**Background**
Data centres link servers to the switch in the same or the next rack with short 10 Gb/s cables. Copper cables for this are thick and block air at the rear of a full rack. Our customers want a ready-made active optical cable: a thin cable with a permanently attached SFP+ plug at each end, fitted and swapped with the rack running.

**Goals**
- 10 Gb/s each way over 5 m.
- Fitted and released by hand, without tools. The release needs at most 12.5 N and returns by itself.
- The release can be gripped at least 30 mm out from the port, and nothing stiff stands out more than 60 mm.
- A seated plug holds against 90 N on the cable.
- 200,000 cables a year. Mid-priced: cost matters, but returns cost more.

**Constraints**
- Cage (SFF-8432): opening 14 x 8.95 mm, plug section 13.55 x 8.55, 47.5 from stop to nose. The cage's spring tongue takes a catch 2.65 long, 2.6 wide and 0.65 high, with its holding face 45 from the nose.
- Host connector: the plug is open below for the last 10.4 mm, and at least 11.9 wide up to the connector's top.
- Card edge (SFF-8431): 9.2 x 1.0 mm, 2.25 above the belly, 3.2 inside the nose, 20 pads at 0.8.
- 3.13 to 3.47 V, at most 1 W an end. Case 0 to 70 °C, with no air through the plug.
- The host must still pass EN 55032 Class A with its ports filled.
- The cable is never bent tighter than 30 mm radius, in its pack or where it leaves the plug.
- At most 90 g complete.
- We assemble electronics and optics, and run a tool room, presses and moulding machines. Suppliers cover casting, machining, sheet metal, extrusion, springs, plating, rubber, circuit boards, cable and packaging.

# The design

**What the port leaves me**

The standards fix the outside and the card edge. The tightest place is the nose: between the 13.55 mm section and the 11.9 mm connector opening, each side wall has (13.55 − 11.9)/2 = 0.8 mm. The hard loads are 90 N on the cable, held by a catch 0.65 mm high, and a release pull of 12.5 N. Most of the heat must leave through the shell into the cage. At 400,000 plugs a year, dies and moulds pay for every repeated shape.

**Two shells in zinc**

Folded sheet would fit the walls, but it can't form the catch, board seats and heat pedestals in one piece. Milled aluminium can, but takes too long per piece. Cast aluminium wants thicker walls than 0.8 mm. Hot-chamber zinc fills the 0.6 to 0.7 mm I need, and the 90 g limit leaves room for its weight. Both shells are tumbled and nickel plated, so that they conduct where they meet.

The base shell is roof and side walls; the cover is the belly with the catch. Four screws would be the plain way to close them, but beside the 9.2 mm card only about 1.4 mm is free a side, and an M1.6 boss is 3.6 mm across. So two toes on the cover hook into windows in the base near the nose, and two M1.6 x 4 screws close it further back, at x = 13.4. The cover's bosses sit in sockets of the base: one round, one a slot 0.3 mm longer across the plug, so casting scatter can't jam them.

Outside walls lean 1° from a parting 1 mm above the belly. One slide from the nose serves each die, for the toes and for their windows.

**A fixed catch and a moving tongue**

I could retract the catch with a lever, but then a small moving part carries 90 N. I cast it solid with the cover. Its root is 4.2 mm², so 90 N gives 21 MPa in shear; on the 2.6 x 0.65 holding face it gives 53 MPa. Both are low for zinc, which yields at about 220 MPa.

To release, two prongs beside the catch push the cage's tongue off it. They belong to a nylon pull tab that slides 3 mm. A 19° cam on each prong climbs a ramp in the cover: 3 x tan 19° = 1.03 mm, less 0.10 clearance, is 0.93 at the cam's crest and 0.95 at the tip. The prongs rest 0.05 inside the belly, so they end 0.90 proud, 0.25 beyond the catch. Bending strains their 0.65 mm roots by about 1.1%; nylon takes about 2% repeatedly.

With a tongue of 4 N, 0.7 N to bend the prongs and friction of 0.3, the cams need 4.7 x tan 36° = 3.4 N. Rubbing on the tongue adds 1.2 N and the two return springs 3.6 N: about 8 N in all. Each spring gives 0.6 N at rest and 1.8 N at full pull.

The tab climbs from under the boot, lets it through a window, and ends in a ring above it. A folded cap of 0.2 mm stainless steel closes the channel below the slider and ties the rear ends of the shells together.

**Light round a corner**

Laser and photodiode could face the fibres on an upright carrier, but that needs a second circuit and bonding round an edge. I lay both dies flat on the board and turn the light with a moulded block. One lens collimates, a 45° face reflects, and a second lens focuses. At an index of 1.64, total reflection starts at 37.6°, so the face needs no coating. A lens radius of 0.256 mm puts the focus at 0.256/0.64 = 0.4 mm, which is the air gap at both die and fibre.

The block is polyphenylsulfone (PPSU), clear at 850 nm and stiff at these temperatures. It is aligned to the lit dies, then glued on a 0.06 mm bed. A bought MT ferrule slides onto its two pegs, and a spring-steel clip presses it home. The two fibres cross, so each laser feeds the far photodiode.

**Board, heat and shielding**

The board is FR4, 1.0 mm thick as the card edge demands. Keys in the base fill notches in its sides. They stand 0.025 mm from the edge that takes the connector's push, and 0.095 mm from the other.

The driver chip makes 0.55 W. Above it, a 3 x 3 mm silicone pad of 3 W/(m K), squeezed to 0.8 mm, meets a pedestal on the roof: 30 K/W, so 17 K if all the heat goes that way. A 9 x 4 mm pad below the board cools laser, amplifier and chip, and presses the board onto its ledges.

A collar of 0.05 mm spring steel with 16 fingers touches the cage's mouth. The fingers stand about 14.3 mm wide when free, against 14. The shells overlap in a step along both sides as far as x = 33, and a wall across the plug leaves only a 2.2 mm high slot for the card.

**Holding the cable, sparing the fibres**

Glue alone on a plastic jacket creeps, so the aramid yarn carries the pull. A copper ring crimps it on a turned brass body, whose neck lies in saddles of both shells. Its front flange overlaps the saddles by 8.6 mm²: 10 MPa on average at 90 N. The body's thinnest section, 1.8 mm², sees at most 50 MPa; brass yields above 120. The fibres slide freely through the brass and run to the ferrule in a shallow bow. The ring is crimped to a hexagon, and a rib in each shell stops it turning. A TPE boot over the ring, with its flange inside the rear wall, softens the bend.

**Bought parts**

Screws, driver chip, laser, photodiode, amplifier, the board's small parts, ferrule, 3 mm cable and hook-and-loop straps are bought. The amplifier and the small parts are not drawn. Springs are coiled to order.

**Order of assembly**

1. Solder the board, bond the dies, align and glue the lens block.
2. Thread tab, boot and ring on the cable; pass the fibres through the crimp body, glue them in the ferrule, crimp, and push the boot on.
3. Push the ferrule on its pegs and clip it.
4. Lay the upper pad, board, crimp body and boot in the base, then the lower pad.
5. Hook in the cover's toes at 5°, swing it shut and drive the screws.
6. Spring on the collar, add springs and tab, fit the cap and fold its tabs.
7. Program, test, stick the label over the screws, coil and strap.

**Check against the brief**

- Cage, catch, connector and card sizes: met as drawn, with the plug 13.55 x 8.55 x 47.5 mm, the catch 2.65 x 2.6 x 0.65 and the card 9.2 x 1.0. The opening is still 11.95 mm at the connector's top, against 11.9; the die's tolerances must keep it above that after plating. The card's 20 pads are not drawn; they must be, with ground and supply touching first for live swaps.
- 10 Gb/s over 5 m: to be tested.
- Fitting by hand: no tool needed; the push is to be tested.
- Release under 12.5 N: about 8 N by the sum above, without rubbing on the boot; to be tested on real cages.
- Self-return: to be tested. A very stiff tongue with high friction may hold the tab out; the springs must then be stiffer, within the 12.5 N.
- Grip and reach: met. The finger hole lies 35 to 45 mm out, past the 30 asked; the tab ends at 50.5, or 53.5 when pulled, of 60 allowed.
- 90 N: the catch and brass body hold by calculation; the crimp's grip and the path through the shells are to be tested.
- 1 W an end: estimated 0.75 W, to be tested from 3.13 to 3.47 V; the bought chip must be rated for that range.
- 0 to 70 °C case: chip about 87 °C at the hot end, to be tested at both. The laser's temperature must still be worked out.
- Emissions: to be tested. The catch leaves 9.3 mm without fingers on the belly, and the upper corners have gaps of about 2 mm. If these leak too much, the collar needs fingers closer to the catch and the corners.
- 30 mm bend: met in the coil, which is about 170 mm across. Missed at the boot: its 0.8 mm slots shut only at about 17 mm radius, and at 17/√2 = 12 mm in a diagonal bend, where both crossed pairs give. They must narrow to 0.25 mm, for 12 x 0.8/0.25 = 38 mm, but that needs much thinner mould blades. A sideways pull must then show 30 mm both in the soft boot and on the bare cable behind its tip.
- 90 g: met, 75 g.
- Volume: every repeated piece suits tooling or bar work. Cost: not costed.

One more miss, and an open point. The ring is 20 mm wide for an easy grip, but ganged ports stand little more than 14 mm apart, so in a full row neighbouring rings overlap and must be bent past each other. The ring must come down to 13.5 mm wide; with sides as thick as now its hole shrinks to about 9 mm, to be pinched rather than hooked with a finger. And the ring sits 8.3 mm above the slider, so the tab works as a strap: it straightens under pull and comes down on the boot. That rubbing must be worked out and added to the 8 N before release.

The boot's slots and the ring must change before release; please order no moulds for boot or tab until then. The model still has the 0.8 mm slots and the 20 mm wide ring.

design.py (build123d, millimetres) builds the pieces and their assembly, and ends with product, the parts list, where each made piece names the folder of its shop programs. Its other words: bodies: what moves as one, the first standing still; joins: how the copies of a body hold; joints: a tree, each at 0 in the pose drawn; flexible: thin and springy; stops: copies that meet at the end of a range; followers: pushed along until they touch; springs: their two ends; cables: drawn only; order: each copy with the way it comes from, and how far; show: about six seconds of the product at work; set: formed after fitting; in_place: wound, tied or threaded where it sits; limbs: a latch, tab or flap that bends as part of its piece; yearly: how many are made in a year; spec: the ratings, loads, sizes and flows of such a product; tools: tool points with their payload.

FILE: design.py
"""10G SFP+ active optical cable, 5 m: two like plugs on a coiled fibre cable.

A plug's pieces share one origin: x = 0 at the shoulder that meets the cage, +x to the nose, z = 0 on the belly.
"""
from math import atan2, cos, degrees, radians, sin, tan

from build123d import *


# Shell, SFF-8432
WIDTH, HEIGHT, LENGTH = 13.55, 8.55, 47.5
OPEN_LENGTH, OPEN_WIDTH = 10.4, 12.25  # at the belly; 11.95 at the top of the host's connector
POST_X, POST_LENGTH, POST_WIDTH, POST_HEIGHT = 2.5, 2.65, 2.6, 0.65
HEAD, HEAD_LOW, HEAD_TOP = 9, -0.9, 9.2
NOSE, NOSE_DROP, NOSE_TAPER, LIP_Z = 3.8, 1, 1, 5.8
CORNER = 0.4
RECESS = 0.15
LABEL_X, LABEL_LENGTH, LABEL_WIDTH, LABEL_T, LABEL_R = 26.7, 30.6, 11, 0.1, 0.7
PANEL_X, PANEL_LENGTH, PANEL_WIDTH = 24, 22, 10.4
WALL, END_WALL, FIT = 0.9, 1, 0.1
PARTING, DRAFT_OUT, DRAFT_IN, DRAFT_SIDE, DRAFT_SHUT = 1, 1, 2, 1.5, 3
ROOF = HEIGHT - WALL
COVER_END = LENGTH - OPEN_LENGTH
SHIELD_X, SHIELD_LOW, SHIELD_HIGH = COVER_END - END_WALL / 2, 1.65, 3.85  # a wall in each shell, with a slot for the card
SEAM_WIDTH, SEAM_Z, SEAM_STEP = 12.1, 2.15, 0.5  # the cover's rails close on a step in each side wall
TOE_Y, TOE_Z, TOE_T, TOE_WIDTH, TOE_POST, TOE_TILT = 5.3, 4.2, 1, 1.2, 1.8, 5  # the cover's nose hooks into the base
SCREW_X, SCREW_Y, SCREW_SEAT, SCREW_LENGTH = 13.4, 3.5, 7, 4  # M1.6, under the label
SCREW_D, SCREW_CLEAR, SCREW_BORE = 1.6, 2, 3.8  # hole to ISO 273 coarse, counterbore to DIN 974
SCREW_PAD, BOSS_D, BOSS_TOP = 5.1, 3.6, 6.1
SOCKET, SNUG = 0.5, 0.025  # how deep the bosses sit in the base; the play a side of all that locates
SOCKET_SLOT = 0.3  # one socket is so much longer than wide, for the scatter of the bosses' distance
TAP_DRILL, TAP_DEPTH, DRILL_DEPTH = 1.25, 3.8, 4.4
SCREWS = [(SCREW_X, SCREW_Y), (SCREW_X, -SCREW_Y)]

# Board; card edge to SFF-8431. The lower pad presses it onto the base's ledges, and the cover's rails clear a board of 1.1
CARD_Z, CARD_T, CARD_WIDTH, CARD_END = 2.25, 1, 9.2, LENGTH - 3.2
BOARD_X, BOARD_SHOULDER, BOARD_WIDTH, BOARD_R, BOARD_TOP = 17, 33, 10.7, 0.5, CARD_Z + CARD_T
KEY_X, KEY_LENGTH, KEY_Y, LEDGE_Y, LEDGE_XS = 22, 1.8, 4.4, 4.5, (18.5, 29.5)
KEY_PLAY = 0.06  # a side, in routed notches; the keys stand forward in them, snug on the edge that takes the connector's push
CHIP_X, CHIP, CHIP_HEIGHT = 32.9, 3, 0.9
PAD, PAD_T, PAD_R, PAD_SQUEEZE, PAD_SEAT = 3, 1, 0.5, 0.2, 0.4
LOW_PAD_X, LOW_PAD_LENGTH, LOW_PAD_WIDTH, LOW_PAD_SEAT = 29.9, 9, 4, 0.2  # under laser, amplifier and chip

# Optics; ferrule to IEC 61754-5 (MT). The lens block is a precision moulding, aligned to the lit dies before its glue sets
FERRULE_X, FERRULE_LENGTH, FERRULE_WIDTH, FERRULE_HEIGHT, FERRULE_BOOT = 16.6, 8, 6.4, 2.5, (1.5, 3, 1)
PEG_D, PEG_PITCH, PEG_LENGTH = 0.7, 4.6, 1.2  # the pegs' 0.002 of play is left out
BEAM_Y, BEAM_Z, DIE, DIE_HEIGHT = 0.875, 5.2, 0.3, 0.2
LENS_X, LENS_LENGTH, LENS_WIDTH, LENS_TOP, LENS_WALL = FERRULE_X + FERRULE_LENGTH, 5.2, 8.6, 7.1, 0.7
LENS_GLUE, LENS_ROOM, SHROUD = 0.06, 0.7, PEG_LENGTH
MIRROR_X, MIRROR, WINDOW = LENS_X + 1.8, 0.5, (0.5, 3, 1.2)
FOCUS, INDEX = 0.4, 1.64  # air between a lens and its die or fibre; the resin at 850 nm
CLIP_T, CLIP_R, CLIP_WIDTH, CLIP_FORK, CLIP_SLOT = 0.2, 0.8, 6.4, 3.4, 1
CLIP_KNEE, CLIP_SAG = 0.5, 0.25  # it presses with 4 N, and its back sags onto the block
CLIP_LEAN, CLIP_FLARE, CLIP_TIP = 30, 40, 1.3
BARB, BARB_Z = 0.35, 5.6

# Cable and strain relief
CABLE_D, CABLE_Z, FIBRE_D = 3, 4.8, 0.25
FIBRE_Y, FIBRE_BOW = 0.2, 0.4
BOOT_D, BOOT_TIP_D, BOOT_TAPER, BOOT_END = 6.2, 4.7, -21, -47.5
RIB_X, RIB_PITCH, RIB_GAP, GROOVES, SLOTS = -22.5, 2.7, 0.8, 5, 4
BOOT_NECK, BOOT_FLANGE, BOOT_BORE, BOOT_WEB = 5, 6, 3.8, 1.8
SADDLE_X, SADDLE_T, SADDLE_D, FLANGE_D, FLANGE_T = -0.6, 1.5, 3.2, 4.6, 0.7
NECK_D, NECK_LENGTH = SADDLE_D - 2 * SNUG, SADDLE_T
STEM_X, STEM_D, STEM_BORE, STEM_GROOVES = -5.6, 3, 1.3, (-4.8, -3.9, -3)
NIPPLE_X, NIPPLE_D, NIPPLE_GROOVES = -9.2, 2.3, (-8, -7)  # jacket and yarn are 3.3 across on it
STEM_GROOVE, GROOVE_DEPTH, STEM_CONE, NIPPLE_CONE = 0.5, 0.15, 0.7, 0.5
RING_X, RING_LENGTH, RING_FLATS, RING_RIB_X = -12, 9.7, 3.6, -4.8
RING_BORE = STEM_D + 0.1  # as crimped: it packs the yarn to 0.05 and squeezes the jacket's wall of 0.45 by a fifth

# Release
TAB_END, TAB_WIDTH, TAB_T, TAB_Z = -50.5, 20, 1, 8.3
TAB_RISE, TAB_BEND, TAB_ROOT_Y = (-16.5, -29.5), 5, 4.6
TAB_SIDE = [(-10, TAB_ROOT_Y), (-12, 3.5), (-17, 5), (-27, 6.8), (-36, TAB_WIDTH / 2)]
TAB_WINDOW = [(-14, 0), (-17, 3.5), (-22, 4.6), (-28, 5), (-31, 0)]
EYE_X, EYE_LENGTH, EYE_WIDTH = -40, 9.5, 15.5
PRONG_Y, PRONG_WIDTH, PRONG_TIP = 2.15, 1.4, 5
STROKE, SLIDER_T, SLIDER_WIDTH, SLIDER_STEM = 3, 1.6, 8.2, 6.6
PRONG_ROOT, PRONG_Z, PRONG_T = -4.4, 0.05, 0.65
CAM_X, CAM_RUN, CAM_ANGLE = 1.2, 3.6, 19  # longer than the stroke; it pushes the cage's tongue 0.3 clear of the post
CHANNEL_TOP, FRONT_STOP, REAR_STOP, REAR_WALL = SLIDER_T / 2 + FIT, -0.8, -8.3, END_WALL - HEAD
SPRING_D, SPRING_WIRE, SPRING_LENGTH, SPRING_Y = 1.6, 0.2, 6.7, 5.05
SPIGOT_D, SPIGOT_LENGTH = 1, 3

# Sheet pieces
CAP_T, COLLAR_T, COLLAR_SEAT = 0.2, 0.05, 0.1
CAP_LEG_TOP, CAP_TAB, CAP_FOLD = 8.4, 4, 2.6
CAP_RIBS, CAP_RIB_PITCH, CAP_RIB_Y, CAP_RIB_LENGTH, CAP_RIB_TOP, CAP_RIB_HEIGHT = 4, 2, 2.8, 4.2, 0.5, 0.25
COLLAR_END, COLLAR_GAP = 8.3, 8.2
HOOK_Z, HOOK_SLOT = 1, 0.6  # the collar's ends hook into the cover
FINGER_ROOT, FINGER_CROWN, FINGER_TIP = 5.4, 1.8, 0.4
FINGER_RISE, FINGER_LIFT = 0.5, 0.05  # of crown and tip; the cage presses the crown in by 0.1 to 0.25
FINGER_WIDTH, FINGER_PITCH, TOP_FINGERS, SIDE_FINGERS = 1.5, 1.85, 6, 4

COIL_CENTRE, COIL_A, COIL_B, COIL_SKEW, TURNS = (-43, 5), 88, 78.5, -2.5, 8
BUNDLE_R, BUNDLE_SPREAD, LEAD_BOW = 4.5, 1.15, (-4, -83, 4)
STRAP_WIDTH, STRAP_T, STRAP_BORE, STRAP_ANGLES = 15, 0.8, 12, (86, 256)
COIL_Z, COIL_SAG = STRAP_BORE / 2 + 2.55 * STRAP_T, 2
RIB_DEPTH = CAP_T + CAP_RIB_HEIGHT - HEAD_LOW
PLUGS = [
    Pos(82, 83.5, RIB_DEPTH) * Rot(Z=-3) * Rot(Y=degrees(atan2(RIB_DEPTH, LENGTH - NOSE))),
    Pos(88, -80, HEAD_TOP) * Rot(Y=degrees(atan2(HEAD_TOP - HEIGHT, LENGTH - NOSE))) * Rot(X=180),
]

FROM_X = (Align.MIN, Align.CENTER, Align.CENTER)
ON_Z = (Align.CENTER, Align.CENTER, Align.MIN)


def lean(height, angle=DRAFT_OUT):
    return height * tan(radians(angle))


def mirrored(points):
    """Half an outline (across, up), closed by its mirror image."""
    return [*points, *[(-a, b) for a, b in reversed(points)]]


def across(points, width, y=0):
    """A side profile (x, z), extruded about y."""
    with BuildPart() as prism:
        with BuildSketch(Plane.XZ.offset(-y)):
            Polygon(*points, align=None)
        extrude(amount=width / 2, both=True)
    return prism.part


def ribs(places, length, width, root, tip, radius=0.3):
    """Drafted ribs or bosses that stand from height root to height tip."""
    foot = Plane((0, 0, root), (1, 0, 0), (0, 0, tip - root))
    with BuildPart() as rib:
        with BuildSketch(foot):
            RectangleRounded(length, width, radius)
        extrude(amount=abs(tip - root))
        draft(rib.faces().filter_by(Plane.XY, reverse=True), foot, DRAFT_IN)
    return [Pos(place) * rib.part for place in places]


def strip(midline, thickness, radius, plane, width):
    """Sheet bent along a midline on a plane, with that inside radius."""
    with BuildPart() as bent:
        with BuildSketch(plane):
            with BuildLine():
                FilletPolyline(*midline, radius=radius + thickness / 2)
            trace(line_width=thickness)
        extrude(amount=width / 2, both=True)
    return bent.part


def rod(diameter, start, end, y=0, z=CABLE_Z):
    """A cylinder along x."""
    return Solid.make_cylinder(diameter / 2, end - start, Plane((start, y, z), z_dir=(1, 0, 0)))


def inside(start, end, width, step=0, flare=1):
    """The room between the base's side walls, of that width at the belly; flare is the sense of its draft below the parting."""
    def half(z):
        return width / 2 - lean(z, DRAFT_SIDE)
    seam = [(half(SEAM_Z), SEAM_Z), (half(SEAM_Z) - step, SEAM_Z)] if step else []
    with BuildPart() as room:
        with BuildSketch(Plane.YZ.offset(start)):
            Polygon(*mirrored([(half(WALL - 3 * flare), WALL - 3), (half(WALL), WALL), *seam, (half(HEAD_TOP) - step, HEAD_TOP)]), align=None)
        extrude(amount=end - start)
    return room.part


def bosses():
    # The cover's screw bosses
    radius, height = BOSS_D / 2, BOSS_TOP - WALL
    return [Solid.make_cone(radius, radius - lean(height, DRAFT_IN), height, Plane((x, y, WALL))) for x, y in SCREWS]


def toe_windows():
    # A slide from the nose opens them in the base's shielding wall
    return [Solid.make_box(LENGTH, TOE_WIDTH, TOE_T + 2 * FIT, Plane((COVER_END - END_WALL, y - TOE_WIDTH / 2, TOE_Z))) for y in (TOE_Y, -TOE_Y)]


def toe_throat():
    # A slide from the nose opens it under the cover's toes
    return Solid.make_box(LENGTH, WIDTH, TOE_Z - SHIELD_LOW, Plane((COVER_END - END_WALL, -WIDTH / 2, SHIELD_LOW)))


def base_hollow():
    # The base's inside, which the core of the die forms
    head_roof, lip = HEAD_TOP - END_WALL, LENGTH - END_WALL
    pedestal = BOARD_TOP + CHIP_HEIGHT + PAD_T - PAD_SQUEEZE
    key, key_x = lean(ROOF - BOARD_TOP, DRAFT_IN) - KEY_PLAY, KEY_X + KEY_PLAY - SNUG
    under_roof = across([(-3 * HEAD, -2), (2 * LENGTH, -2), (2 * LENGTH, LIP_Z), (lip + 0.1, LIP_Z), (lip, ROOF - NOSE_DROP + 0.2),
                         (LENGTH - NOSE, ROOF), (SADDLE_X, ROOF), (SADDLE_X, head_roof), (REAR_WALL, head_roof),
                         (REAR_WALL - lean(head_roof - CABLE_Z, DRAFT_IN), CABLE_Z), (-3 * HEAD, CABLE_Z)], WIDTH)
    with BuildPart() as hollow:
        # Along the seam, round the cover's toes, and over the host's connector
        for stretch in ((-3 * HEAD, BOARD_SHOULDER, SEAM_WIDTH, SEAM_STEP), (BOARD_SHOULDER, SHIELD_X, SEAM_WIDTH), (SHIELD_X, 2 * LENGTH, OPEN_WIDTH)):
            room = (inside(*stretch) & under_roof).solid()
            add(room.fillet(CORNER, [e for e in room.edges().filter_by(Axis.X) if e.center().Z > LIP_Z + 1]))
        # Saddle for the crimp body, a rib that keeps its ring from turning, and the shielding wall over the board
        add(ribs([(SADDLE_X, 0)], SADDLE_T, WIDTH, head_roof, CABLE_Z), mode=Mode.SUBTRACT)
        add(ribs([(RING_RIB_X, 0)], END_WALL, RING_FLATS, head_roof, CABLE_Z + RING_FLATS / 2 + FIT), mode=Mode.SUBTRACT)
        add(ribs([(SHIELD_X, 0)], END_WALL, WIDTH, ROOF, SHIELD_HIGH), mode=Mode.SUBTRACT)
        # The wall's feet and the ledges that the board lies on, and keys that fill its notches and take the connector's push
        add(ribs([(SHIELD_X, s * TOE_Y) for s in (1, -1)], END_WALL, 4, ROOF, BOARD_TOP), mode=Mode.SUBTRACT)
        add(ribs([(x, s * (LEDGE_Y + 1)) for x in LEDGE_XS for s in (1, -1)], 1.6, 2, ROOF, BOARD_TOP), mode=Mode.SUBTRACT)
        add(ribs([(key_x, s * (KEY_Y + 1)) for s in (1, -1)], KEY_LENGTH + 2 * key, 2 + 2 * key, ROOF, CARD_Z + FIT, BOARD_R + key), mode=Mode.SUBTRACT)
        # Screw pads with sockets for the cover's bosses: a round one locates it, and a slot keeps it from turning
        add(ribs([(SCREW_X, s * (SCREW_Y + 1)) for s in (1, -1)], SCREW_PAD, SCREW_PAD + 2, ROOF, BOSS_TOP - SOCKET, SCREW_PAD / 2 - FIT), mode=Mode.SUBTRACT)
        with BuildSketch(Plane.XY.offset(WALL)):
            with Locations(SCREWS[0]):
                Circle(BOSS_D / 2 + SNUG)
            with Locations(SCREWS[1]):
                SlotCenterToCenter(SOCKET_SLOT, BOSS_D + 2 * SNUG, rotation=90)
        extrude(amount=BOSS_TOP - WALL, taper=DRAFT_IN)
        # The pedestal that cools the chip
        add(ribs([(CHIP_X, 0)], PAD + 1.7, PAD + 1.7, ROOF, pedestal - PAD_SEAT, 0.8), mode=Mode.SUBTRACT)
        add(ribs([(CHIP_X, 0)], PAD + 0.2, PAD + 0.2, pedestal - PAD_SEAT, pedestal))
        # Above the parting the rear opening's edges lean further, for the die's halves shut on each other along them
        with BuildSketch(Plane.YZ.offset(REAR_WALL)):
            for top, step in ((SEAM_Z, 0), (CABLE_Z, SEAM_STEP)):
                half = SEAM_WIDTH / 2 - step - lean(top, DRAFT_SIDE)
                foot = half + lean(top - PARTING, DRAFT_SHUT)
                Polygon(*mirrored([(foot + lean(3, DRAFT_SIDE), PARTING - 3), (foot, PARTING), (half, top)]), align=None)
        extrude(amount=-2 * HEAD)
        add(rod(BOOT_NECK, -3 * HEAD, REAR_WALL + 1))
        add(rod(SADDLE_D, SADDLE_X - 1, SADDLE_X + 1))
    return hollow.part


def make_base():
    with BuildPart() as base:
        # Head, collar seat and body, each widest at the parting
        for start, end, low, high, inset in [(-HEAD, 0, HEAD_LOW, HEAD_TOP, 0),
                                             (0, COLLAR_END + FIT, COLLAR_SEAT, HEIGHT - COLLAR_SEAT, COLLAR_SEAT),
                                             (COLLAR_END + FIT, LENGTH, 0, HEIGHT, 0)]:
            with BuildSketch(Plane.YZ.offset(start)) as section:
                Polygon(*mirrored([(WIDTH / 2 - inset - lean(abs(z - PARTING)), z) for z in (low, PARTING, high)]), align=None)
                levels = section.vertices().group_by(Axis.Y)
                fillet(levels[0] + levels[-1], CORNER)
            extrude(amount=end - start)
        # Lead-in at the nose, draft on both ends
        add(across([(lean(2) - HEAD, PARTING - 2), (LENGTH - 2 * NOSE, -NOSE_DROP), (LENGTH, PARTING),
                    (LENGTH - lean(HEIGHT - NOSE_DROP - PARTING), HEIGHT - NOSE_DROP), (LENGTH - 3 * NOSE, HEIGHT + 2 * NOSE_DROP),
                    (lean(10) - HEAD, PARTING + 10), (-HEAD, PARTING)], 2 * WIDTH), mode=Mode.INTERSECT)
        for s in (1, -1):
            with Locations(Location((LENGTH - NOSE, s * WIDTH / 2, PARTING), (s * DRAFT_OUT, 0, -s * NOSE_TAPER)) * Pos(Y=s)):
                Box(2 * NOSE, 2, 2 * HEIGHT, align=FROM_X, mode=Mode.SUBTRACT)
        add([base_hollow(), *toe_windows()], mode=Mode.SUBTRACT)
        with BuildSketch(Plane.XY.offset(HEIGHT)):
            with Locations((LABEL_X, 0)):
                RectangleRounded(LABEL_LENGTH + 0.3, LABEL_WIDTH + 0.3, 0.8)
        extrude(amount=-RECESS, mode=Mode.SUBTRACT)
        # Notches for the cap's tabs
        with Locations(*[(-HEAD / 2, s * WIDTH / 2, HEAD_TOP - CAP_T) for s in (1, -1)]):
            Box(CAP_TAB + 2 * FIT, 2 * CAP_FOLD, 1, align=ON_Z, mode=Mode.SUBTRACT)
        # Screw holes and the pedestal's coring
        with Locations(*[(x, y, HEIGHT) for x, y in SCREWS]):
            CounterBoreHole(SCREW_CLEAR / 2, SCREW_BORE / 2, HEIGHT - SCREW_SEAT, HEIGHT - BOSS_TOP)
        add(ribs([(CHIP_X, 0)], PAD - 0.3, PAD - 0.3, HEIGHT, BOSS_TOP - 0.2, 0.5), mode=Mode.SUBTRACT)
    return base.part


def cam_z(x):
    """The back of a prong's cam."""
    return PRONG_Z + PRONG_T + lean(x - CAM_X, CAM_ANGLE)


CREST_X = CAM_X + CAM_RUN

def make_cover(tapped=True):
    floor, groove, pocket = CHANNEL_TOP + 0.8, PRONG_WIDTH + 0.3, cam_z(CREST_X) + FIT
    ramp_x = CAM_X + (CHANNEL_TOP - FIT - cam_z(CAM_X)) / lean(1, CAM_ANGLE)
    hook_y, pedestal = (COLLAR_GAP + COLLAR_T) / 2 + SNUG, CARD_Z - PAD_T + PAD_SQUEEZE
    with BuildPart() as cover:
        # Belly plate, with the slider's channel under its rear end
        add(across([(-HEAD, HEAD_LOW), (REAR_STOP, HEAD_LOW), (REAR_STOP, CHANNEL_TOP), (FRONT_STOP, CHANNEL_TOP), (FRONT_STOP, HEAD_LOW),
                    (0, HEAD_LOW), (0, 0), (COVER_END, 0), (COVER_END, WALL), (COLLAR_END + 1.6, WALL), (COLLAR_END + 0.8, floor),
                    (PRONG_TIP + 1, pocket + 0.7), (CREST_X - 0.3, pocket + 0.7), (ramp_x, floor), (-HEAD, floor)], WIDTH))
        # Rear wall, saddle, rib under the crimp ring, shielding wall, and the lower pad's pedestal
        add(ribs([(END_WALL / 2 - HEAD, 0)], END_WALL, WIDTH, floor, CABLE_Z))
        add(ribs([(SADDLE_X, 0)], SADDLE_T, WIDTH, floor, CABLE_Z))
        add(ribs([(RING_RIB_X, 0)], END_WALL, RING_FLATS, floor, CABLE_Z - RING_FLATS / 2 - FIT))
        add(ribs([(SHIELD_X, 0)], END_WALL, WIDTH, WALL, SHIELD_LOW))
        add(ribs([(LOW_PAD_X, 0)], LOW_PAD_LENGTH + 1.6, LOW_PAD_WIDTH + 1.6, WALL, pedestal + LOW_PAD_SEAT, 0.8))
        add(ribs([(LOW_PAD_X, 0)], LOW_PAD_LENGTH + 0.4, LOW_PAD_WIDTH + 0.4, pedestal + LOW_PAD_SEAT, pedestal), mode=Mode.SUBTRACT)
        # Side rails close the seam; tall behind the board, they tie the latch post to the screw bosses
        for end, y, height in ((BOARD_X - 1, LEDGE_Y, BOARD_TOP + 1), (SHIELD_X, LEDGE_Y + 0.4, SEAM_Z)):
            add(ribs([((SADDLE_X + end) / 2, s * (y + 1)) for s in (1, -1)], end - SADDLE_X, 2, WALL, height))
        add(bosses())
        add(inside(-HEAD, COVER_END, SEAM_WIDTH - 2 * FIT, SEAM_STEP, -1), mode=Mode.INTERSECT)
        # Two posts beside the card, whose toes hook into the base's shielding wall
        add(ribs([(SHIELD_X - TOE_POST / 2, y) for y in (TOE_Y, -TOE_Y)], TOE_POST + END_WALL, TOE_WIDTH, WALL, TOE_Z + TOE_T))
        add(toe_throat(), mode=Mode.SUBTRACT)
        add(rod(BOOT_NECK, -HEAD, REAR_WALL + 1), mode=Mode.SUBTRACT)
        add(rod(SADDLE_D, SADDLE_X - 1, SADDLE_X + 1), mode=Mode.SUBTRACT)
        # The slider's way out, and grooves with the ramps that lift its prongs
        with Locations((-HEAD, 0, 0)):
            Box(3 * END_WALL, SLIDER_STEM + 0.3, 2 * CHANNEL_TOP, mode=Mode.SUBTRACT)
        for y in (PRONG_Y, -PRONG_Y):
            add(across([(2 * FRONT_STOP, -2), (PRONG_TIP + 0.3, -2), (PRONG_TIP + 0.3, pocket), (CREST_X, pocket),
                        (ramp_x, CHANNEL_TOP), (2 * FRONT_STOP, CHANNEL_TOP)], groove, y), mode=Mode.SUBTRACT)
        # Latch post, SFF-8432: a square holding face and a wedge toward the nose
        with BuildSketch():
            Polygon((POST_X, -POST_WIDTH / 2), (POST_X + POST_LENGTH, -0.3), (POST_X + POST_LENGTH, 0.3), (POST_X, POST_WIDTH / 2), align=None)
        extrude(amount=-POST_HEIGHT)
        add(across([(POST_X + POST_LENGTH, 0), (POST_X + 0.9, -POST_HEIGHT), (POST_X + POST_LENGTH, -POST_HEIGHT)], POST_WIDTH), mode=Mode.SUBTRACT)
        # Seats for the collar's ends, slots for their hooks, and the sunk panel
        for s in (1, -1):
            with Locations((0, s * WIDTH / 2, 0)):
                Box(COLLAR_END + FIT, WIDTH - COLLAR_GAP + 2 * FIT, 2 * COLLAR_SEAT, align=FROM_X, mode=Mode.SUBTRACT)
            with Locations((FINGER_ROOT - FIT, s * (hook_y - HOOK_SLOT / 2), 0)):
                Box(COLLAR_END - FINGER_ROOT + 2 * FIT, HOOK_SLOT, 2 * (HOOK_Z + FIT), align=FROM_X, mode=Mode.SUBTRACT)
        fillet([e for e in cover.edges().filter_by(Axis.X) if abs(abs(e.center().Y) - hook_y) + abs(e.center().Z - COLLAR_SEAT) < 0.01], CORNER)
        with BuildSketch():
            with Locations((PANEL_X, 0)):
                RectangleRounded(PANEL_LENGTH, PANEL_WIDTH, 0.6)
        extrude(amount=RECESS, mode=Mode.SUBTRACT)
        if tapped:
            with Locations(*[(x, y, BOSS_TOP) for x, y in SCREWS]):
                Hole(SCREW_D / 2, TAP_DEPTH)
                Hole(TAP_DRILL / 2, DRILL_DEPTH)
    return cover.part


CAP_Y, CAP_LOW, CAP_HIGH = (WIDTH + CAP_T) / 2, HEAD_LOW - CAP_T / 2, HEAD_TOP - CAP_T / 2
CAP_LINE = mirrored([(CAP_FOLD - CAP_Y, CAP_HIGH), (-CAP_Y, CAP_HIGH), (-CAP_Y, CAP_LOW)])
CAP_RIB_PLACES = [(-HEAD / 2 + (k - (CAP_RIBS - 1) / 2) * CAP_RIB_PITCH, y) for k in range(CAP_RIBS) for y in (CAP_RIB_Y, -CAP_RIB_Y)]


def make_cap(midline=CAP_LINE):
    with BuildPart() as cap:
        add(strip(midline, CAP_T, CAP_T, Plane.YZ.offset(-HEAD / 2), HEAD))
        # Above the legs only the two tabs remain
        with Locations((0, 0, CAP_LEG_TOP), (-HEAD, 0, CAP_LEG_TOP)):
            Box(HEAD - CAP_TAB, 2 * WIDTH, HEAD, align=ON_Z, mode=Mode.SUBTRACT)
        # Embossed grip ribs
        for z, mode in ((HEAD_LOW - CAP_T, Mode.ADD), (HEAD_LOW, Mode.SUBTRACT)):
            with BuildSketch(Plane((0, 0, z), (1, 0, 0), (0, 0, -1))):
                with Locations(*CAP_RIB_PLACES):
                    RectangleRounded(CAP_RIB_TOP + 2 * CAP_RIB_HEIGHT, CAP_RIB_LENGTH + 2 * CAP_RIB_HEIGHT, CAP_RIB_HEIGHT + 0.2)
            extrude(amount=CAP_RIB_HEIGHT, taper=45, mode=mode)
    return cap.part


COLLAR_LOW = COLLAR_SEAT - COLLAR_T / 2
COLLAR_Y, COLLAR_HIGH = WIDTH / 2 - COLLAR_LOW - lean(HEIGHT / 2 - PARTING), HEIGHT - COLLAR_LOW
COLLAR_LEAN = lean(HEIGHT / 2 - COLLAR_LOW)  # its sides lie on the drafted seat
COLLAR_LINE = mirrored([(-COLLAR_GAP / 2, HOOK_Z), (-COLLAR_GAP / 2, COLLAR_LOW), (-COLLAR_Y - COLLAR_LEAN, COLLAR_LOW), (COLLAR_LEAN - COLLAR_Y, COLLAR_HIGH)])
# Each row of fingers: its face, their number and their pitch
FINGER_ROWS = [(Location((0, 0, COLLAR_HIGH)), TOP_FINGERS, FINGER_PITCH),
               *[(Location((0, s * COLLAR_Y, HEIGHT / 2), ((DRAFT_OUT - 90) * s, 0, 0)), SIDE_FINGERS, FINGER_PITCH) for s in (1, -1)],
               (Location((0, 0, COLLAR_LOW), (180, 0, 0)), 2, COLLAR_Y + COLLAR_LEAN + COLLAR_GAP / 2)]
FINGER_LINE = [(COLLAR_END, 0), (FINGER_ROOT - 0.3, 0), (FINGER_CROWN, FINGER_RISE), (FINGER_TIP, FINGER_LIFT)]


def make_collar():
    finger = strip(FINGER_LINE, COLLAR_T, CORNER, Plane.XZ, FINGER_WIDTH)
    with BuildPart() as collar:
        add(strip(COLLAR_LINE, COLLAR_T, CORNER, Plane.YZ.offset((FINGER_ROOT + COLLAR_END) / 2), COLLAR_END - FINGER_ROOT))
        for face, count, pitch in FINGER_ROWS:
            with Locations(face), GridLocations(0, pitch, 1, count):
                add(finger)
    return collar.part


TAB_LINE = [(-HEAD, 0), (TAB_RISE[0], 0), (TAB_RISE[1], TAB_Z), (TAB_END - 1, TAB_Z)]


def make_tab():
    root, half, top = -HEAD - 2 * FIT, TAB_WIDTH / 2, SLIDER_T / 2
    with BuildPart() as tab:
        # Side view: up from under the boot and over it
        add(strip(TAB_LINE, TAB_T, TAB_BEND, Plane.XZ, 2 * TAB_WIDTH))
        add(across([(root - 4, -TAB_T / 2), (root - 1, -top), (root, -top), (root, top), (root - 1, top), (root - 4, TAB_T / 2)], TAB_WIDTH))
        # Plan: flared root, two arms round a window, and the finger ring
        with BuildSketch():
            with BuildLine():
                for s in (1, -1):
                    FilletPolyline((root, s * TAB_ROOT_Y), *[(x, s * y) for x, y in TAB_SIDE], (TAB_END + half, s * half), radius=1.5)
                ThreePointArc((TAB_END + half, half), (TAB_END, 0), (TAB_END + half, -half))
                Line((root, TAB_ROOT_Y), (root, -TAB_ROOT_Y))
            make_face()
            with Locations((EYE_X, 0)):
                Ellipse(EYE_LENGTH / 2, EYE_WIDTH / 2, mode=Mode.SUBTRACT)
            with BuildLine():
                Spline(*TAB_WINDOW, *[(x, -y) for x, y in TAB_WINDOW[-2:0:-1]], periodic=True)
            make_face(mode=Mode.SUBTRACT)
        extrude(amount=2 * TAB_Z, both=True, mode=Mode.INTERSECT)
        fillet([edge for edge in tab.edges() if edge.is_closed], 0.3)
        # Slider: stem, stop shoulders, and two rails with the springs' lugs and guide pins
        rail, lug = SLIDER_WIDTH / 2, REAR_STOP + SPRING_LENGTH
        side = [(root, SLIDER_STEM / 2), (REAR_STOP + STROKE, SLIDER_STEM / 2), (REAR_STOP + STROKE, rail), (lug, rail), (lug, SPRING_Y + 0.7),
                (FRONT_STOP, SPRING_Y + 0.7), (FRONT_STOP, rail - 0.7), (PRONG_ROOT, rail - 0.7)]
        with BuildSketch():
            Polygon(*[(x, -y) for x, y in side], *reversed(side), align=None)
        extrude(amount=top, both=True)
        for y in (SPRING_Y, -SPRING_Y):
            pin = rod(SPIGOT_D, lug - SPIGOT_LENGTH, lug, y, 0)
            add(pin.chamfer(0.2, None, pin.edges().sort_by(Axis.X)[:1]))
        # Prongs, each with a cam on its back
        for y in (PRONG_Y, -PRONG_Y):
            add(across([(PRONG_ROOT, PRONG_Z), (PRONG_TIP, PRONG_Z), (PRONG_TIP, cam_z(CREST_X)), (CREST_X, cam_z(CREST_X)),
                        (CAM_X, cam_z(CAM_X)), (PRONG_ROOT, cam_z(CAM_X))], PRONG_WIDTH, y))
    return tab.part


def make_spring():
    with BuildPart() as spring:
        Cylinder(SPRING_D / 2, SPRING_LENGTH, align=ON_Z)
        Hole(SPRING_D / 2 - SPRING_WIRE)
    return spring.part


BOOT_FRONT = REAR_WALL + FIT + 1
BOOT_CABLE_BORE, BOOT_STEP = CABLE_D + 0.1, RING_X - 0.5


def make_boot():
    """About the x axis."""
    back, neck = -HEAD - FIT, REAR_WALL + FIT
    with BuildPart() as boot:
        with BuildSketch():
            Polygon((BOOT_END, 0), (BOOT_FRONT, 0), (BOOT_FRONT, BOOT_FLANGE / 2), (neck, BOOT_FLANGE / 2), (neck, BOOT_NECK / 2), (back, BOOT_NECK / 2),
                    (back, BOOT_D / 2), (BOOT_TAPER, BOOT_D / 2), (BOOT_END, BOOT_TIP_D / 2), align=None)
            for k in range(GROOVES):
                x = RIB_X - k * RIB_PITCH
                skin = (BOOT_D - (BOOT_D - BOOT_TIP_D) * (x - BOOT_TAPER) / (BOOT_END - BOOT_TAPER)) / 2
                with Locations((x, skin)):
                    Circle(RIB_GAP / 2, mode=Mode.SUBTRACT)
        revolve(axis=Axis.X)
        # Its front is pushed over the crimp ring, which carries it and keeps its flange from folding
        add(rod(BOOT_CABLE_BORE, BOOT_END, BOOT_STEP, z=0), mode=Mode.SUBTRACT)
        add(rod(BOOT_BORE, BOOT_STEP, BOOT_FRONT, z=0), mode=Mode.SUBTRACT)
        # Crossed pairs of slots let the tip bend
        for k in range(SLOTS):
            with Locations(Location((RIB_X - (GROOVES + k) * RIB_PITCH, 0, 0), (90 * k, 0, 0))), GridLocations(0, BOOT_D + BOOT_WEB, 1, 2):
                Box(RIB_GAP, BOOT_D, BOOT_D, mode=Mode.SUBTRACT)
    return boot.part


NECK_XS = (SADDLE_X - NECK_LENGTH / 2, SADDLE_X + NECK_LENGTH / 2)
FLANGE_XS = (NECK_XS[0] - FLANGE_T, NECK_XS[1] + FLANGE_T)
CRIMP_PROFILE = [(NIPPLE_X, NIPPLE_D - 2 * GROOVE_DEPTH), (NIPPLE_X + NIPPLE_CONE, NIPPLE_D), (STEM_X - STEM_CONE, NIPPLE_D), (STEM_X, STEM_D), (FLANGE_XS[0], STEM_D)]
CRIMP_GROOVES = [(x, d - 2 * GROOVE_DEPTH) for d, xs in ((NIPPLE_D, NIPPLE_GROOVES), (STEM_D, STEM_GROOVES)) for x in xs]


def make_crimp_body():
    # About the x axis: a ribbed nipple for the jacket, a cone up to the ribbed stem for the yarn, and a neck that lies in the shells' saddles
    with BuildPart() as body:
        with BuildSketch():
            Polygon((NIPPLE_X, STEM_BORE / 2), (FLANGE_XS[1], STEM_BORE / 2), *[(x, FLANGE_D / 2) for x in reversed(FLANGE_XS)],
                    *[(x, d / 2) for x, d in reversed(CRIMP_PROFILE)], align=None)
            for x, width, root in [(SADDLE_X, NECK_LENGTH, NECK_D), *[(x, STEM_GROOVE, root) for x, root in CRIMP_GROOVES]]:
                with Locations((x, root / 2)):
                    Rectangle(width, FLANGE_D, align=(Align.CENTER, Align.MIN), mode=Mode.SUBTRACT)
        revolve(axis=Axis.X)
    return body.part


def make_crimp_ring():
    # As crimped to a hexagon over yarn and jacket
    with BuildPart() as ring:
        with BuildSketch(Plane.YZ.offset(RING_X)):
            RegularPolygon(RING_FLATS / 2, 6, major_radius=False)
            Circle(RING_BORE / 2, mode=Mode.SUBTRACT)
        extrude(amount=RING_LENGTH)
    return ring.part


def make_board():
    back, front, half = KEY_X - KEY_LENGTH / 2, KEY_X + KEY_LENGTH / 2, BOARD_WIDTH / 2
    side = [(BOARD_X, half), (back, half), (back, KEY_Y), (front, KEY_Y), (front, half), (BOARD_SHOULDER, half),
            (BOARD_SHOULDER, CARD_WIDTH / 2), (CARD_END, CARD_WIDTH / 2)]
    with BuildPart() as board:
        with BuildSketch() as outline:
            Polygon(*[(x, -y) for x, y in side], *reversed(side), align=None)
            fillet([v for v in outline.vertices() if abs(v.Y) < half - FIT], BOARD_R)
        extrude(amount=CARD_T)
    return board.part


def make_lens():
    # Turns both beams between the dies and the fibres; it stands on a bed of glue, which leaves room to focus it
    middle, back, front, radius = LENS_X + LENS_LENGTH / 2, LENS_X - SHROUD, LENS_X + LENS_LENGTH, FOCUS * (INDEX - 1)
    foot, rim = BOARD_TOP + LENS_GLUE, (LENS_WIDTH - CLIP_WIDTH) / 2 - FIT / 2
    with BuildPart() as lens:
        # Block with a barb for the clip, and two rims that keep the clip in line
        with BuildSketch(Plane.XZ) as side:
            Polygon((back, foot), (front, foot), (front, BARB_Z - BARB), (front + BARB, BARB_Z), (front + BARB, LENS_TOP), (back, LENS_TOP), align=None)
            fillet(side.vertices().group_by(Axis.X)[-1].sort_by(Axis.Y)[-1], CLIP_R)
        extrude(amount=LENS_WIDTH / 2, both=True)
        with Locations(*[(middle, s * (LENS_WIDTH - rim) / 2, LENS_TOP) for s in (1, -1)]):
            Box(LENS_LENGTH - 1, rim, CLIP_SAG + CLIP_T, align=ON_Z)
        # Two channels that carry the ferrule, room for the dies, the 45 degree mirror, and the window to the fibres
        with Locations((back, 0, BEAM_Z)):
            Box(SHROUD, FERRULE_WIDTH + 2 * SNUG, FERRULE_HEIGHT + 2 * SNUG, align=FROM_X, mode=Mode.SUBTRACT)
            Box(SHROUD, PEG_PITCH, HEIGHT, align=FROM_X, mode=Mode.SUBTRACT)
        add(ribs([(middle, 0)], LENS_LENGTH - 2 * LENS_WALL, FERRULE_WIDTH, BOARD_TOP, BOARD_TOP + LENS_ROOM), mode=Mode.SUBTRACT)
        add(across([(MIRROR_X + MIRROR, BEAM_Z - MIRROR), (MIRROR_X + 1.5, BEAM_Z - MIRROR), (MIRROR_X + 1.6, LENS_TOP),
                    (MIRROR_X - MIRROR - 0.1, LENS_TOP), (MIRROR_X - MIRROR, BEAM_Z + MIRROR)], WINDOW[1] + 0.4), mode=Mode.SUBTRACT)
        with Locations((LENS_X, 0, BEAM_Z)):
            Box(*WINDOW, align=FROM_X, mode=Mode.SUBTRACT)
        # Two lenses on each beam, with the die in the focus of one and the fibre in that of the other; the ferrule's pegs
        for s in (1, -1):
            with Locations((MIRROR_X, s * BEAM_Y, BOARD_TOP + DIE_HEIGHT + FOCUS + radius), Location((LENS_X + FOCUS + radius, s * BEAM_Y, BEAM_Z), (0, 90, 0))):
                Sphere(radius)
            peg = rod(PEG_D, LENS_X - PEG_LENGTH, LENS_X, s * PEG_PITCH / 2, BEAM_Z)
            add(peg.chamfer(0.1, None, peg.edges().sort_by(Axis.X)[:1]))
    return lens.part


FIBRE_END = FERRULE_X - FERRULE_BOOT[0]


def make_ferrule():
    # With its boot; of its twelve fibre holes only the two in use, at the coating's size
    with BuildPart() as ferrule:
        with Locations((FERRULE_X, 0, BEAM_Z)):
            Box(FERRULE_LENGTH, FERRULE_WIDTH, FERRULE_HEIGHT, align=FROM_X)
            Box(2, 7, 3, align=FROM_X)
        with Locations((FIBRE_END, 0, BEAM_Z)):
            Box(*FERRULE_BOOT, align=FROM_X)
        for s in (1, -1):
            add(rod(PEG_D, FERRULE_X, LENS_X, s * PEG_PITCH / 2, BEAM_Z), mode=Mode.SUBTRACT)
            add(rod(FIBRE_D, FIBRE_END, LENS_X, s * BEAM_Y, BEAM_Z), mode=Mode.SUBTRACT)
    return ferrule.part


CLIP_FRONT, CLIP_Z, KNEE_X = LENS_X + LENS_LENGTH + BARB + CLIP_T / 2, LENS_TOP + CLIP_SAG + CLIP_T / 2, FERRULE_X + CLIP_KNEE
CLIP_LINE = [(KNEE_X - lean(CLIP_TIP, CLIP_FLARE), BEAM_Z - CLIP_TIP), (KNEE_X, BEAM_Z), (KNEE_X - lean(CLIP_Z - BEAM_Z, CLIP_LEAN), CLIP_Z),
             (CLIP_FRONT, CLIP_Z), (CLIP_FRONT, BARB_Z - 0.2), (CLIP_FRONT - BARB, BARB_Z - 0.65)]


def make_clip():
    # In its free shape: it snaps over the lens block; its flared fork straddles the ferrule's boot, and the knees press the ferrule home
    with BuildPart() as clip:
        add(strip(CLIP_LINE, CLIP_T, CLIP_R, Plane.XZ, CLIP_WIDTH))
        with Locations((FERRULE_X, 0, CLIP_Z)):
            Box(2 * CLIP_SLOT, CLIP_FORK, HEIGHT, mode=Mode.SUBTRACT)
    return clip.part


def make_slab(length, width, height, radius=0):
    with BuildPart() as slab:
        Box(length, width, height, align=ON_Z)
        if radius:
            fillet(slab.edges().filter_by(Axis.Z), radius)
    return slab.part

def make_label():
    return make_slab(LABEL_LENGTH, LABEL_WIDTH, LABEL_T, LABEL_R)


def make_pad():
    return make_slab(PAD, PAD, PAD_T, PAD_R)


def make_low_pad():
    return make_slab(LOW_PAD_LENGTH, LOW_PAD_WIDTH, PAD_T, PAD_R)


def make_screw():
    with BuildPart() as screw:
        Cylinder(1.6, 1.3, align=ON_Z)
        fillet(screw.edges().group_by(Axis.Z)[-1], 0.6)
        with Locations((0, 0, 1.3)), PolarLocations(0, 2, angular_range=180):
            Box(1.7, 0.4, 1.6, mode=Mode.SUBTRACT)
        Cylinder(SCREW_D / 2, SCREW_LENGTH, align=(Align.CENTER, Align.CENTER, Align.MAX))
    return screw.part


def make_strap():
    """Hook-and-loop tape, wound twice about the x axis."""
    radius, step = (STRAP_BORE + STRAP_T) / 2, (STRAP_T + 0.02) / 2
    with BuildPart() as strap:
        with BuildSketch(Plane.YZ):
            with BuildLine():
                for k, (start, sweep) in enumerate([(0, 180), (180, 180), (0, 180), (180, 180), (0, 40)]):
                    CenterArc((step * (k % 2), 0), radius + k * step, start, sweep)
            trace(line_width=STRAP_T)
        extrude(amount=STRAP_WIDTH / 2, both=True)
    return strap.part


def coil(angle, bundle=BUNDLE_R):
    """The cable's middle after so many degrees round the coil; the turns fan out between the straps."""
    round_, twist = radians(angle), radians((angle - STRAP_ANGLES[0]) / (TURNS + 1))
    loose = sin(radians(angle - STRAP_ANGLES[0])) * sin(radians(angle - STRAP_ANGLES[1] + 180))
    out = bundle * cos(twist) * (1 + BUNDLE_SPREAD * abs(loose))
    return Vector(COIL_CENTRE[0] + (COIL_A + out) * cos(round_) + COIL_SKEW * sin(round_), COIL_CENTRE[1] + (COIL_B + out) * sin(round_),
                  COIL_Z - COIL_SAG * abs(loose) + bundle * sin(twist))


def along_coil(angle, bundle=BUNDLE_R):
    return (coil(angle + 1, bundle) - coil(angle - 1, bundle)).normalized()


if __name__ == "__main__":
    base, cover, cap, collar, tab, spring, boot = make_base(), make_cover(), make_cap(), make_collar(), make_tab(), make_spring(), make_boot()
    crimp_body, crimp_ring, board, lens, ferrule, clip = make_crimp_body(), make_crimp_ring(), make_board(), make_lens(), make_ferrule(), make_clip()
    chip, die = make_slab(CHIP, CHIP, CHIP_HEIGHT), make_slab(DIE, DIE, DIE_HEIGHT)
    pad, low_pad, label, screw, strap = make_pad(), make_low_pad(), make_label(), make_screw(), make_strap()
    assembly = Compound(children=[
        *[plug * base for plug in PLUGS],  # Base shell
        *[plug * cover for plug in PLUGS],  # Cover
        *[plug * Pos(x, y, SCREW_SEAT) * screw for plug in PLUGS for x, y in SCREWS],  # Screw
        *[plug * cap for plug in PLUGS],  # Head cap
        *[plug * collar for plug in PLUGS],  # EMI spring collar
        *[plug * tab for plug in PLUGS],  # Pull tab
        *[plug * Location((REAR_STOP, s * SPRING_Y, 0), (0, 90, 0)) * spring for plug in PLUGS for s in (1, -1)],  # Return spring
        *[plug * Pos(Z=CABLE_Z) * boot for plug in PLUGS],  # Boot
        *[plug * Pos(Z=CABLE_Z) * crimp_body for plug in PLUGS],  # Crimp body
        *[plug * Pos(Z=CABLE_Z) * crimp_ring for plug in PLUGS],  # Crimp ring
        *[plug * Pos(Z=CARD_Z) * board for plug in PLUGS],  # Board
        *[plug * Pos(CHIP_X, 0, BOARD_TOP) * chip for plug in PLUGS],  # Transceiver chip
        *[plug * Pos(MIRROR_X, BEAM_Y, BOARD_TOP) * die for plug in PLUGS],  # Laser
        *[plug * Pos(MIRROR_X, -BEAM_Y, BOARD_TOP) * die for plug in PLUGS],
        *[plug * lens for plug in PLUGS],  # Lens block
        *[plug * ferrule for plug in PLUGS],  # Ferrule
        *[plug * clip for plug in PLUGS],  # Ferrule clip
        *[plug * Pos(CHIP_X, 0, BOARD_TOP + CHIP_HEIGHT) * pad for plug in PLUGS],  # Thermal pad
        *[plug * Pos(LOW_PAD_X, 0, CARD_Z - PAD_T) * low_pad for plug in PLUGS],  # Lower thermal pad
        *[plug * Pos(LABEL_X, 0, HEIGHT - RECESS) * label for plug in PLUGS],  # Label
        *[Plane(coil(a, 0), along_coil(a, 0), (0, 0, 1)).location * strap for a in STRAP_ANGLES],  # Strap
    ])


def at(n, x, y, z):
    """A point of plug n."""
    return list((PLUGS[n - 1] * Pos(x, y, z)).position)


def way(n, x, y, z):
    """A direction of plug n."""
    return [a - b for a, b in zip(at(n, x, y, z), at(n, 0, 0, 0))]


def plug_order(n):
    def put(name, direction=None, travel=12):
        names = [f"{name}-{2 * n - 1}", f"{name}-{2 * n}"] if name in ("Screw", "Return spring") else [f"{name}-{n}"]
        return {"put": names, **({"from": way(n, *direction), "travel": travel} if direction else {})}
    top, belly, rear = (0, 0, 1), (0, 0, -1), (-1, 0, 0)
    return [
        {"group": f"engine-{n}", "steps": [put("Board"), put("Transceiver chip", top), put("Laser", top), put("Photodiode", top),
                                           put("Lens block", top), put("Ferrule", rear), put("Ferrule clip", top)]},
        {"group": f"crimp-{n}", "steps": [put("Crimp body"), put("Crimp ring", rear), put("Boot", rear)]},
        {"group": f"slider-{n}", "steps": [put("Pull tab"), put("Return spring", rear)]},
        {"group": f"plug-{n}", "steps": [
            put("Base shell"), put("Thermal pad", belly), put("@engine", belly), put("@crimp", belly), put("Lower thermal pad", belly),
            {**put("Cover"), "turn": {"at": at(n, COVER_END - END_WALL, 0, TOE_Z), "axis": way(n, 0, -1, 0), "angle": TOE_TILT},
             "path": [way(n, -END_WALL, 0, 0), way(n, 0, 0, -12)]},  # toes first, then swung shut
            put("Screw", top), {**put("EMI spring collar"), "in_place": "opened"},
            {**put("@slider", rear, 60), "turn": {"at": at(n, TAB_RISE[1], 0, TAB_Z), "axis": way(n, 0, 1, 0), "angle": 8}},
            put("Head cap", belly, 16), put("Label", top)]},
        {"put": [f"@plug-{n}"], "from": [0, 0, 1], "travel": 20},
    ]


ENDS = (1, 2)
ENTRY, HELD = Vector(NIPPLE_X, FIBRE_Y, CABLE_Z), Vector(FIBRE_END, BEAM_Y, BEAM_Z)
FIBRE = [(ENTRY, (1, 0, 0)), ((ENTRY + HELD) / 2 - (0, 0, FIBRE_BOW), (HELD - ENTRY).normalized()), (HELD, (1, 0, 0))]
COIL = [["frame", list(coil(a)), list(along_coil(a))] for a in range(STRAP_ANGLES[0], STRAP_ANGLES[1] + 360 * TURNS + 1, 25)]
product = {
    "name": "10G SFP+ active optical cable, 5 m",
    "yearly": 200000,
    "pieces": {
        "Base shell": {"folder": "base_shell", "material": "zinc", "finish": "nickel"},  # the nickel lies on a copper strike
        "Cover": {"folder": "cover", "material": "zinc", "finish": "nickel"},  # likewise
        "Screw": {"bought": "ISO7045 M1.6x4"},  # with a locking patch on the thread
        "Head cap": {"folder": "head_cap", "material": "stainless steel 304", "finish": "stainless steel", "set": True},
        "EMI spring collar": {"folder": "emi_collar", "material": "stainless spring steel 301", "finish": "stainless steel", "flexible": True},
        "Pull tab": {"folder": "pull_tab", "material": "PA6", "finish": "black plastic"},
        "Return spring": {"folder": "return_spring", "material": "stainless steel 304", "finish": "stainless steel"},
        "Boot": {"folder": "boot", "material": "TPE", "finish": "black rubber"},
        "Crimp body": {"folder": "crimp_body", "material": "brass C360", "finish": "brass"},
        "Crimp ring": {"folder": "crimp_ring", "material": "copper", "finish": "copper", "set": True},
        "Board": {"folder": "board", "material": "FR4", "finish": "green plastic"},
        "Transceiver chip": {"bought": "10 Gb/s laser driver and limiting amplifier chip, QFN-20 3 x 3, 3.3 V 0.55 W", "finish": "black plastic", "grams": 0.03},
        "Laser": {"bought": "VCSEL die 850 nm 10 Gb/s, 8 mA 0.02 W", "finish": "gold", "grams": 0.0001},
        "Photodiode": {"bought": "PIN photodiode die 850 nm 10 Gb/s", "finish": "gold", "grams": 0.0001},
        "Lens block": {"folder": "lens_block", "material": "PPSU", "finish": "clear"},
        "Ferrule": {"bought": "MT ferrule, multimode", "material": "PPS-GF40", "finish": "black plastic", "grams": 0.25},
        "Ferrule clip": {"folder": "ferrule_clip", "material": "stainless spring steel 301", "finish": "stainless steel", "flexible": True},
        "Thermal pad": {"folder": "thermal_pad", "material": "silicone", "finish": "grey rubber"},  # filled to 3 W/(m K)
        "Lower thermal pad": {"folder": "lower_pad", "material": "silicone", "finish": "grey rubber"},  # likewise
        "Label": {"folder": "label", "material": "PET", "finish": "white plastic"},
        "Strap": {"bought": "hook-and-loop cable strap 15 x 100", "material": "fabric", "finish": "black fabric", "grams": 0.6},
    },
    "bodies": {"frame": [], **{f"tab {n}": [f"Pull tab-{n}"] for n in ENDS}},
    "joins": [[f"{a}-{n}", f"{b}-{n}", how] for n in ENDS for a, b, how in [
        ("Head cap", "Base shell", "crimp"), ("EMI spring collar", "Base shell", "snap"), ("Label", "Base shell", "glue"),
        ("Crimp ring", "Crimp body", "crimp"),  # with the cable's yarn and jacket between them
        ("Laser", "Board", "glue"), ("Photodiode", "Board", "glue"),  # silver adhesive below, and a wedge-bonded aluminium wire on top
        ("Transceiver chip", "Board", "solder"), ("Lens block", "Board", "glue"), ("Ferrule clip", "Lens block", "snap")]],
    "joints": [{"name": f"pull {n}", "type": "slide", "on": "frame", "moves": f"tab {n}", "at": at(n, PRONG_ROOT, 0, 0), "axis": way(n, -1, 0, 0),
                "range": [0, STROKE]} for n in ENDS],
    "stops": [{"joint": f"pull {n}", "at": end, "between": [f"Pull tab-{n}", f"Cover-{n}"]} for n in ENDS for end in (0, STROKE)],
    "limbs": [{"name": f"latch prongs {n}", "of": f"Pull tab-{n}", "box": [[PRONG_ROOT + FIT, -PRONG_Y - 1, -1], [PRONG_TIP + 1, PRONG_Y + 1, 3]],
               "at": at(n, PRONG_ROOT, 0, PRONG_Z + PRONG_T / 2), "axis": way(n, 0, 1, 0), "range": [0, 7]} for n in ENDS],
    "followers": [{"joint": f"latch prongs {n}", "between": [f"latch prongs {n}", f"Cover-{n}"], "toward": -1} for n in ENDS],
    "springs": [{"copy": f"Return spring-{2 * n - 1 + k}", "from": ["frame", at(n, REAR_STOP, y, 0)], "to": [f"tab {n}", at(n, REAR_STOP + SPRING_LENGTH, y, 0)]}
                for n in ENDS for k, y in enumerate((SPRING_Y, -SPRING_Y))],
    "cables": [
        # One cable of two crossed OM2 fibres and aramid yarn in an orange jacket: lead, coil, lead; 4.7 m of the 5 are drawn
        *[{"d": CABLE_D, "finish": "#ff8655 plastic", "through": stretch} for stretch in (
            [*[["frame", at(1, x, 0, CABLE_Z), way(1, -1, 0, 0)] for x in (STEM_X - STEM_CONE, TAB_END)], COIL[0]],
            COIL,
            [COIL[-1], ["frame", LEAD_BOW, [1, 0, 0]], *[["frame", at(2, x, 0, CABLE_Z), way(2, 1, 0, 0)] for x in (TAB_END, STEM_X - STEM_CONE)]])],
        # The fibres lie slack in the jacket, slide freely through the crimp body, and run on to the ferrule in a bow of over 30 radius
        *[{"d": FIBRE_D, "finish": "#3a7bd5 plastic", "through": [["frame", at(n, x, s * y, z), way(n, dx, s * dy, dz)] for (x, y, z), (dx, dy, dz) in FIBRE]}
          for n in ENDS for s in (1, -1)]],
    "order": [*plug_order(1), *plug_order(2), {"put": ["Strap-1", "Strap-2"], "in_place": "wound"}],
    "show": [{"move": {f"pull {n}": to}, "seconds": 1.5} for n in ENDS for to in (STROKE, 0)],
    "spec": {
        "mates": [["Base shell-1", "SFP module"]],
        "swap": {"pull": way(1, -1, 0, 0), "grip": "Pull tab-1", "release": "pull 1", "tools": False},
        "loads": [{"joint": "pull 1", "newtons": 12.5},  # SFF-8432: extraction, and what the latch holds
                  {"on": "Cover-1", "newtons": 90, "way": way(1, 1, 0, 0), "at": at(1, POST_X, 0, -POST_HEIGHT / 2)}],
        "volts": 3.3, "watts": 1.5, "grams": 75,  # both ends; about 30 g of the mass is cable
    },
}
